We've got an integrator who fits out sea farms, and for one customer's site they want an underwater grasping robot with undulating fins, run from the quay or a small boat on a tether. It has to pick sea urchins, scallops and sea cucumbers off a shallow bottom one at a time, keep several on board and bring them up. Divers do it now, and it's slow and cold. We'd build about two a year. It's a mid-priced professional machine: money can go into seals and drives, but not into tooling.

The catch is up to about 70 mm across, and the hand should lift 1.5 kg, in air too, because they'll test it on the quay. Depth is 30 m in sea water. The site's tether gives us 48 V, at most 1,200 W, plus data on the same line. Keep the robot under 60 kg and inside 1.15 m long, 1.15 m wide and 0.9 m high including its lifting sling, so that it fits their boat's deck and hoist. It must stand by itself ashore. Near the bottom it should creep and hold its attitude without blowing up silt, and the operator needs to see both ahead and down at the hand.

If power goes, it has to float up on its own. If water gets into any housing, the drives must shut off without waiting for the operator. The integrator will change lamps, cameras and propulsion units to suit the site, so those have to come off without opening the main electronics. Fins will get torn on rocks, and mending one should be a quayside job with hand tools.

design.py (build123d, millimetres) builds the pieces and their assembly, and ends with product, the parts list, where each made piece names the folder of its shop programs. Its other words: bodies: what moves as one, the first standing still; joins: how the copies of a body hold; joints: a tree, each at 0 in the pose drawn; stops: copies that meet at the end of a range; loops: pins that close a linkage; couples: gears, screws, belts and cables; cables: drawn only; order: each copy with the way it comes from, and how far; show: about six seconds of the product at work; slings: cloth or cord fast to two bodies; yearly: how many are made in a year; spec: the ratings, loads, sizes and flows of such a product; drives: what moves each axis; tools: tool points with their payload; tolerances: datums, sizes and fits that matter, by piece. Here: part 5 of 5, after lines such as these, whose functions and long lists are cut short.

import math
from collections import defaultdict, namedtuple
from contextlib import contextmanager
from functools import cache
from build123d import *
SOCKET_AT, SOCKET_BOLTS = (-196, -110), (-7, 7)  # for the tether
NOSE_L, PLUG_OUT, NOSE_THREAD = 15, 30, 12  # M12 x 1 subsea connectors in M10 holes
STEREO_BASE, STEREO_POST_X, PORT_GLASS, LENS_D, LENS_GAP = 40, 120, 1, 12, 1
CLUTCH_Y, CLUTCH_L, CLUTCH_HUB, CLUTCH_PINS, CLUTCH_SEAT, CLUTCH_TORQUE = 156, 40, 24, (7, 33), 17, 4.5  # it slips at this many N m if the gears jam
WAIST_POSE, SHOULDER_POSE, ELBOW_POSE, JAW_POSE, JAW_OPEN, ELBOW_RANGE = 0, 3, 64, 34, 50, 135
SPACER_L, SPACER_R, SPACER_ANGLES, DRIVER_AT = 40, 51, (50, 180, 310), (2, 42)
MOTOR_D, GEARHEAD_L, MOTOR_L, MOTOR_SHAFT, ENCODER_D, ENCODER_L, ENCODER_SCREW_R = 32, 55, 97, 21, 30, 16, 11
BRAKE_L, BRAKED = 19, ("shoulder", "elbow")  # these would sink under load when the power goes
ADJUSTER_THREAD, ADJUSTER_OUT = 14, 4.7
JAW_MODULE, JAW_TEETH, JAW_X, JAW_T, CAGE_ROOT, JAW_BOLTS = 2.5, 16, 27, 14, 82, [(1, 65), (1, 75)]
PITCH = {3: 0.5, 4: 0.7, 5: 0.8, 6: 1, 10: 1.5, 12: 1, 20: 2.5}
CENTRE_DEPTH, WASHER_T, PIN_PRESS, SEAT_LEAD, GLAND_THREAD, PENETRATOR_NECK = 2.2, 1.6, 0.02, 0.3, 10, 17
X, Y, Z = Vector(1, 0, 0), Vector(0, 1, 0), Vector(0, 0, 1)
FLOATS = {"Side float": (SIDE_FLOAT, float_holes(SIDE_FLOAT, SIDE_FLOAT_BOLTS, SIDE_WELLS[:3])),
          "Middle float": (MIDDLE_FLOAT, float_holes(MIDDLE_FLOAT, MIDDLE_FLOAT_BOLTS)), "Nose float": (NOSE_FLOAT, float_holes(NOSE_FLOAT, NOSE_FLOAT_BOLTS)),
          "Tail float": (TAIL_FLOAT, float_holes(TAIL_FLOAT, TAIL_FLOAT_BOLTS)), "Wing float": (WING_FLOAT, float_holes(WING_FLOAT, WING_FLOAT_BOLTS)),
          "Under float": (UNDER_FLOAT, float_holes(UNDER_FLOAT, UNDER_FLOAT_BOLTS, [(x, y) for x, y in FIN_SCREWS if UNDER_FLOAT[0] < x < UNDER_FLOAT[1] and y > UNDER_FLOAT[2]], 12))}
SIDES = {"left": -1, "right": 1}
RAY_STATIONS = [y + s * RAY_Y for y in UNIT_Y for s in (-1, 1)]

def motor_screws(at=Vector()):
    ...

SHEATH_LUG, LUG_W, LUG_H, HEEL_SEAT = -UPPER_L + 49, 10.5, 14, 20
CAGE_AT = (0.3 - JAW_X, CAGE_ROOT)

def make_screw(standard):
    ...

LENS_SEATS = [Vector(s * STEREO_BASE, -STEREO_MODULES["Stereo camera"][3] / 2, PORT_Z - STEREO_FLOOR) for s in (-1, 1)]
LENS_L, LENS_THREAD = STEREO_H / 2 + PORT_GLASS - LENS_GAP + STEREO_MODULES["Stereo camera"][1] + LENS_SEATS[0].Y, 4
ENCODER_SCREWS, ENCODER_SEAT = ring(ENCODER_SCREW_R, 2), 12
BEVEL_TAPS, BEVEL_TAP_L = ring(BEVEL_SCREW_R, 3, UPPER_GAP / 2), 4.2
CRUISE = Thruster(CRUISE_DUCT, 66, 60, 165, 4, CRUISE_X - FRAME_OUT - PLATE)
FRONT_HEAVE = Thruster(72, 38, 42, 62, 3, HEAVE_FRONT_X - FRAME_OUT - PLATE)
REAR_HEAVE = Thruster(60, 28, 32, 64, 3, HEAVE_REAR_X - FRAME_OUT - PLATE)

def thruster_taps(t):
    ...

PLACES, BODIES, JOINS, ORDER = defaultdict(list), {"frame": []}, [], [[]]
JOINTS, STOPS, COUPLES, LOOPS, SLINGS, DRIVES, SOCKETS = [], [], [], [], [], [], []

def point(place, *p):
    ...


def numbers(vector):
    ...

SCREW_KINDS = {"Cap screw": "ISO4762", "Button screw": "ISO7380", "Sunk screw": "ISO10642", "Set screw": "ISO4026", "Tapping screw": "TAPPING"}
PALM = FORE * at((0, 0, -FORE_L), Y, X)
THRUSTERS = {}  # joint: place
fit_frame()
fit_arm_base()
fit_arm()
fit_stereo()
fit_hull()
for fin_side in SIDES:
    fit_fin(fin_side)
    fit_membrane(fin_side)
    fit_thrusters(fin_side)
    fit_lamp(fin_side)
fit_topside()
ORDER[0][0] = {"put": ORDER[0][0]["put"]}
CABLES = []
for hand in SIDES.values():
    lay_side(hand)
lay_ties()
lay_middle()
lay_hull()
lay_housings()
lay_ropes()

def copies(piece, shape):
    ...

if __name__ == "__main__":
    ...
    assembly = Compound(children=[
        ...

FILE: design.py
        *copies("Cap screw M4x30", make_screw("ISO4762 M4x30")),  # Cap screw M4x30
    ])


# ================================================================ product
AL, SHEET, INOX, POM = "aluminium 6061-T6", "aluminium 5052-H32", "stainless steel 316", "acetal (POM)"
GOLD, TAN, GREY, BLACK = "#c79a32 anodised aluminium", "#b08c50 anodised aluminium", "#9c9a98 anodised aluminium", "#1e1e20 anodised aluminium"
WHITE, YELLOW = "#ebe9df plastic", "#e89a0c paint"
MADE = [
    (("Side frame", "Crossbar", "Fin rail", "Hull saddle", "Hull clamp"), "HDPE", WHITE),
    (("Deck", "Cleat", "Heave bracket", "Lifting leg", "Lifting plate", "Camera clamp", "Stereo post"), AL, GOLD),
    (("Stereo housing", "Stereo cover"), AL, "#77691f anodised aluminium"),
    (("Can lid", "Motor can"), AL, TAN),
    (("Left lamp foot", "Right lamp foot"), SHEET, "#a39566 anodised aluminium"),
    (("Lamp band",), INOX, "#b5ad88 stainless steel"),
    (("Cruise plate", "Fin bracket", "Motor bracket", "Rocker", "Fin ray", "Yoke"), AL, GREY),
    (("Bearing plate", "Pillar", "Motor plate", "Motor cup", "Capstan", "Sheath stop", "Bearing spacer"), AL, GREY),
    (("Tray", "Clamp strip"), SHEET, "#c9cbc8 anodised aluminium"),
    (("Hull tube", "Front cap", "Rear cap", "Base tube", "Base floor", "Base lid"), AL, BLACK),
    (("Trim weight", "Drive shaft", "Stub shaft", "Crankshaft", "Crank gear", "Crank disc", "Pivot pin", "Shoulder shaft", "Capstan shaft"), INOX, "stainless steel"),
    (("Waist shaft", "Elbow pulley"), INOX, "#1e1e20 stainless steel"),
    (("Fin pinion",), "phosphor bronze", "bronze"),
    (("Rope post",), AL, "#4a4a48 anodised aluminium"),
    (("Link", "Ray bush", "Sheave"), POM, "#3a3a3a plastic"),
    (("Waist wheel", "Waist pinion"), "brass C360", "brass"),
    (("Nose shell", "Middle shell", "Tail shell"), "PA12", YELLOW),
    (("Belly fairing",), "PA12", "#d6d3ae paint"),
    (("Upper arm", "Forearm"), "PA12", "black plastic"),
    (("Rack",), "PA12", "#e0542a plastic"),
    (("Jaw lever",), "PA12", "#77726c plastic"),
    (("Jaw cage",), "PA12", "#d9d23a plastic"),
    (("Basket",), "PA12", "#1f6e56 plastic"),
    (tuple(FLOATS), "foam", "#dccf96 plastic"),  # closed-cell rigid PVC foam
    (tuple(f"{side.capitalize()} gore {k + 1}" for side in SIDES for k in range(len(RAY_STATIONS) - 1)), "silicone", "#d3d4c8 rubber"),
    (("Supervisor board",), "FR4", "green plastic")]


def thread(d, start, end, male=False, cuts=False, pitch=None):
    return {"male": male, "d": d, "pitch": (pitch or PITCH[d]) * (-1 if cuts else 1), "from": numbers(start), "to": numbers(end)}


def bought(name, finish="stainless steel", material=INOX, **more):
    return {"bought": name, "finish": finish, "material": material, **more}


def unit(name, grams, finish="black plastic", **more):
    return {"bought": name, "finish": finish, "grams": grams, **more}


ARM_MOTOR = "brushless gear motor 24 V 40 W, 32 mm, high-torque planetary 246:1, 8 N m, keyed 8 mm shaft, with Hall sensors and rear shaft"
FIN_MOTOR = "flat brushless gear motor 24 V 90 W, planetary 18:1, 4 N m, with encoder and CAN driver with logic supply and switch input"
THRUSTER_KINDS = {"Cruise": (CRUISE, "50 N, 48 V 200 W", 900, 50), "Front": (FRONT_HEAVE, "45 N, 48 V 200 W", 320, 20), "Rear": (REAR_HEAVE, "35 N, 48 V 170 W", 190, 12)}
BOUGHT = {
    **{name: bought(f"{SCREW_KINDS[name.rpartition(' ')[0]]} {name.rpartition(' ')[2]}") for name in PLACES if name.rpartition(" ")[0] in SCREW_KINDS},
    **{name: bought(f"ISO2338 {name.split()[1]}") for name in PLACES if name.startswith("Dowel")},
    **{name: bought(f"ISO10511 {name.split()[2]}") for name in PLACES if name.startswith("Lock nut")},
    **{name: bought(f"polymer {name.lower()}", "#d8d2b0 plastic", POM) for name in PLACES if name.startswith(("Bush", "Flanged bush"))},
    **{name: bought(name.lower(), "bronze", "phosphor bronze") for name in PLACES if "bronze bush" in name.lower()},
    **{f"{kind} thruster {hand}": unit(f"flooded brushless thruster {rating}, {hand}", grams, threads=[thread(4, p, p - X * 9) for p in thruster_taps(t)])
       for kind, (t, rating, grams, _) in THRUSTER_KINDS.items() for hand in ("cw", "ccw")},
    **{f"{kind} propeller {hand}": unit(f"flooded brushless thruster {rating}, {hand}", grams, "#4a4a4c plastic")
       for kind, (t, rating, _, grams) in THRUSTER_KINDS.items() for hand in ("cw", "ccw")},
    "Barrel nut": bought("barrel nut M6, 10 x 16", threads=[thread(6, Y * 5, -Y * 5)]),
    "E-clip": bought("DIN6799 9"),
    "Slip coupling": unit(f"stainless slip clutch with Oldham coupling, 32 x 40, bores 12 and 10, for wet running, set to {CLUTCH_TORQUE} N m", 140, "stainless steel"),
    "Crank pin": bought("shoulder screw 6 x 5, M5, with thread lock", threads=[thread(5, Vector(), -Z * 9.5, True)]),
    "Shoulder bolt": bought("shoulder screw 8 x 45, M6 x 7, with thread lock", threads=[thread(6, Vector(), -Z * 7, True)]),
    "Washer M5": bought("ISO7089 M5"), "Washer M6": bought("ISO7089 M6"), "Large washer M6": bought("large washer 6.4 x 18 x 1.6"),
    "Pivot washer": bought("shim washer 12 x 25 x 1"), "Spring washer M6": bought("spring washer DIN 127 B 6"),
    "Thrust washer": bought("polymer thrust washer 8 x 15 x 0.5", "#d8d2b0 plastic", POM), "Rope ball": bought("swaged ball 4.8 for 1.6 mm wire rope"),
    "Sheave washer": bought("large washer 4.3 x 15 x 1"), "Thin nut M5": bought("ISO4035 M5"),
    "Rail sleeve": bought("spacer 5.3 x 10 x 20", GREY, AL), "Cable clip": bought("twin cable clip 2 x 5 mm", "black plastic", "PA6"),
    "Float washer": bought("large washer 5.3 x 25 x 1.5"),
    "Rope ferrule": bought("swaged rope stop for 7 mm rope"),
    "Board spacer": bought("spacer 3.2 x 6 x 5", "white plastic", "PA6"),
    "Hex spacer": bought(f"hexagon spacer M4 x {SPACER_L}", threads=[thread(4, Vector(), -Z * 5, True), thread(4, Z * SPACER_L, Z * (SPACER_L - 9))]),
    "Key": bought("stainless parallel key DIN 6885 A 3 x 3 x 12"),
    "Oldham coupling": unit("steel Oldham coupling 26 x 36, clamp hubs with keyways, bores 10 and 8, 10 N m, 20 at peak", 100, "blackened steel"),
    "Tolerance ring": unit("stainless tolerance ring 20 x 22 x 7.5, for overload slip at 8 to 14 N m", 2, "stainless steel"),
    "Capstan bearing outer": bought("BEARING 6901"), "Capstan bearing inner": bought("BEARING 6901"),
    "Small bearing outer": bought("BEARING 6800"), "Small bearing inner": bought("BEARING 6800"),
    "Waist bearing outer": bought("BEARING 6804"), "Waist bearing inner": bought("BEARING 6804"),
    "Waist seal": bought("pressure lip seal 22 x 32 x 5 NBR, 10 bar", "black rubber", "rubber NBR"),
    "Shaft seal 8": bought("pressure lip seal 8 x 14 x 4 NBR, 10 bar", "black rubber", "rubber NBR"),
    "Shaft seal 12": bought("pressure lip seal 12 x 22 x 5 NBR, 10 bar", "black rubber", "rubber NBR"),
    "Cap O-ring": bought("ORING 141x3.5", "black rubber", "rubber NBR"), "Can O-ring": bought("ORING 97.5x2.5", "black rubber", "rubber NBR"),
    "Stereo O-ring": bought("O-ring 245 x 2 NBR", "black rubber", "rubber NBR"),
    "Penetrator": bought("potted cable penetrator M10 with O-ring", BLACK, AL, threads=[thread(10, Vector(), -Z * PENETRATOR_NECK, True)]),

    "Bulkhead socket": bought("keyed subsea bulkhead socket M10, coupling M12 x 1, up to 8 poles, 10 A, 10 bar, with O-ring and pigtail", BLACK, AL,
                              threads=[thread(10, Vector(), -Z * GLAND_THREAD, True), thread(NOSE_THREAD, Z * 6, Z * NOSE_L, True)]),
    "Cable plug": unit("keyed subsea cable plug, coupling M12 x 1, up to 8 poles, 10 A, 10 bar", 9, threads=[thread(NOSE_THREAD, Z * 6.5, Z * NOSE_L)]),
    "Zinc anode": bought("zinc anode, disc 40 x 10", "zinc", "zinc"), "Thin nut M10": bought("ISO4035 M10"),
    "Vent plug": bought("vent plug M10 with O-ring", BLACK, AL, threads=[thread(10, Vector(), -Z * GLAND_THREAD, True)]),
    "Camera port": bought("glass window port M20 with O-ring", "clear", "glass", threads=[thread(20, Vector(), -Z * 10, True)]),
    "Adjuster": bought("barrel adjuster M5", threads=[thread(5, Vector(), -Z * ADJUSTER_THREAD, True)]),
    # These are screwed home into the nylon and only seat the sheaths; the ropes are tensioned at the base.
    "Link adjuster": bought("barrel adjuster M5, thread-forming", "blackened steel", threads=[thread(5, Vector(), -Z * LUG_H, True, True)]),
    "Bevel pinion": bought("bevel gear module 1.25, 16 teeth, hardened stainless, bore 8"),
    "Bevel wheel": bought("bevel gear module 1.25, 24 teeth, hardened stainless, bore 10", threads=[thread(3, p, p - Z * BEVEL_TAP_L) for p in BEVEL_TAPS]),
    "Arm motor": unit(ARM_MOTOR, 390, "steel", threads=[*[thread(3, p, p + Z * 6) for p in motor_screws()], *[thread(3, p + Z * MOTOR_L, p + Z * (MOTOR_L - 6)) for p in ENCODER_SCREWS]]),
    "Arm motor shaft": unit(ARM_MOTOR, 12, "stainless steel"),
    "Motor brake": unit(f"spring-closed kit brake 30 x {BRAKE_L}, 0.04 N m, opened by 24 V 4 W, with a hub for the motor's rear shaft that carries the encoder's disc", 70, "blackened steel"),
    "Absolute encoder": unit("multi-turn absolute kit encoder without battery, 17 + 16 bit, SSI, 5 V", 25),
    "Fin motor": unit(FIN_MOTOR, 460, "blackened steel"), "Fin motor hub": unit(FIN_MOTOR, 50, "steel"),
    "Arm driver": unit("two-axis servo driver 24 V 2 x 4 A, CAN, with logic supply, two SSI inputs, switch input and a brake output from the motor supply", 55, "blue plastic"),
    "Embedded computer": unit("embedded computer PC/104, 24 V 15 W", 260, "aluminium"),
    "Leak probe": bought("self-adhesive leak probe with sponge tip", "white plastic", "foam"),
    "Inertial unit": unit("inertial measurement unit with compass, 5 V", 20, "red plastic"),
    "Tether modem": unit("power-line Ethernet modem, 5 V 2 W", 25, "blue plastic"),
    "Contactor": unit("contactor 60 V 50 A, coil 24 V 2 W", 80),
    "Fuse block": unit("fuse block 58 V with return bar: main 30 A, branches 20 A, 15 A and 1 A", 45),
    "Junction block": unit("junction block for 24 V and CAN, three ways fused at 7.5, 7.5 and 10 A, standby fused at 1 A", 35, "green plastic"),
    "Thruster controller": unit("six-channel brushless controller 48 V 6 x 8 A", 240, "aluminium"),
    "Converter": unit("DC-DC converter 48 V to 24 V 500 W, fused, with enable input and standby output", 260, "aluminium"),
    "Stereo camera": unit("stereo camera, 80 mm base, USB 5 V 2 W", 120, threads=[thread(LENS_D, p, p + Y * LENS_THREAD, pitch=0.5) for p in LENS_SEATS]),
    "Camera lens": unit("S-mount lens 2.1 mm, 120 degrees", 5, threads=[thread(LENS_D, Vector(), -Z * LENS_THREAD, True, pitch=0.5)]),
    "Vision computer": unit("vision computer 24 V 10 W, Ethernet", 220, "aluminium"),
    "Nose camera": unit("underwater Ethernet camera 24 V 3 W, 100 m", 230, "#2c2e36 plastic"),
    "Depth sensor": unit("pressure sensor 10 bar, 5 V, M10", 60, threads=[thread(10, Vector(), Z * 16, True)]),
    "Tether socket": unit("wet-mate power supply socket for the tether, 48 V 35 A", 110, "black rubber", threads=[thread(4, Y * y, Y * y - Z * 8) for y in SOCKET_BOLTS]),
    "Lamp": unit("underwater LED lamp 24 V 15 W", 270, "#26262a plastic")}

PIECES = {name: {"folder": name.lower().replace(" ", "_"), "material": material, "finish": finish} for names, material, finish in MADE for name in names}
PIECES["Lamp band"]["flexible"] = True
FIN_TURNS, SPIN = 720, 2160
CRUISING = {name: SPIN for name in THRUSTERS}
product = {
    "name": "Underwater grasping robot with undulating fins (ROV)",
    "yearly": 2,
    "pieces": {**PIECES, **BOUGHT},
    "bodies": BODIES,
    "joins": JOINS,
    "tolerances": {"together": [["Waist wheel", "Waist shaft"]]},
    "joints": JOINTS,
    "stops": STOPS,
    "loops": LOOPS,
    "couples": COUPLES,
    "slings": SLINGS,
    "drives": DRIVES,
    "tools": [{"on": "Jaw cage-1", "at": numbers(point(PALM * Pos(JAW_X, 0, 0) * Rot(0, 0, -JAW_POSE) * Pos(*CAGE_AT), 30, 50, 0)), "payload_kg": 1.5}],
    # Rails. 48 V 25 A: the isolated surface supply, by the tether socket (35 A) and 3.3 mm2 cores, to the fuse block's 30 A fuse. From there
    #   20 A and 2.1 mm2 through the contactor to the thruster controller and the converter's enable input; 15 A and 1.3 mm2 to the converter;
    #   1 A to the modem's line.
    #   24 V 18 A: the converter, on 2.1 mm2, to the junction block; from there 7.5 A and 0.75 mm2 to each fin motor (5 A), and 10 A and 1 mm2
    #   to the two arm drivers (8 A for four motors and two brakes). It falls with the contactor, and the brakes close.
    #   24 V 3 A standby, always on: the converter, to the supervisor board with the lamps and the contactor's coil; to the embedded computer,
    #   whose Ethernet ports pass it on to the nose camera and the vision computer; and by the junction block to the logic of the fin and arm
    #   drivers, which give the encoders their 5 V.
    #   5 V: each computer's own, for depth sensor and modem, stereo camera and inertial unit; the supervisor board has its own regulator.
    # Thrusters: a channel each of the thruster controller, by a three-core cable of 0.75 mm2; the controller limits their sum to 14 A.
    # CAN: from the embedded computer to the junction block, and on in the cables of both fins and the arm.
    # Fin motors and encoders: the driver on each motor. Arm motors and encoders: the rear arm driver has waist and elbow, the front one
    #   shoulder and gripper, each by cables of its own. The arm's encoders are absolute and count the motors' turns with the power off,
    #   so its pose is known at power-up and no axis moves to find a zero. The zeros are stored on the bench, and again when a rope is tensioned:
    #   waist and elbow on their stops, the upper arm plumb, the jaws shut. A fin needs no zero, as its gears hold the rays in phase.
    # Stereo camera: USB, and inertial unit: serial, to the vision computer, 0.2 m from the converter and the thrusters' leads.
    #   Vision computer, nose camera and modem: Ethernet. Depth sensor: a serial line.
    # Leak probes: the hull's to the supervisor board; those of the arm base, both cans and the stereo housing to an input of the driver or
    #   computer there. When one is wet the embedded computer withholds its heartbeat.
    # Every cable outside but the tether socket's is plugged at each housing. The tether is left out: it plugs into the socket under the deck, and its cable grip is
    #   shackled to the lifting sling.
    # Stop: the button on the surface console cuts the tether. The supervisor board drops the contactor on a leak, or 0.5 s after the last heartbeat.
    "cables": CABLES,
    "order": ORDER[0],
    "show": [{"move": {**CRUISING, "left fin": FIN_TURNS / 2, "right fin": FIN_TURNS / 2}, "seconds": 1.2, "steady": True},
             {"move": {"left fin": 1.5 * FIN_TURNS, "right fin": 1.5 * FIN_TURNS, "waist": -25, "shoulder": 35, "elbow": -52, "gripper": 12}, "seconds": 1.3, "steady": True},
             {"move": {"left fin": 2 * FIN_TURNS, "right fin": 2 * FIN_TURNS, "gripper": -JAW_POSE}, "seconds": 0.8, "steady": True},
             {"move": {"waist": 0, "shoulder": 15, "elbow": 30}, "seconds": 0.6},
             {"move": {"shoulder": -45, "elbow": 66}, "seconds": 0.6},
             {"move": {"waist": 180}, "seconds": 1.2},
             {"move": {"elbow": 56, "gripper": JAW_OPEN - JAW_POSE - 4}, "seconds": 0.8}],
    "spec": {"grams": 48000, "volts": 48, "watts": 1200, "ip": 68, "depth_m": 30, "use": "underwater, sea water"},
}
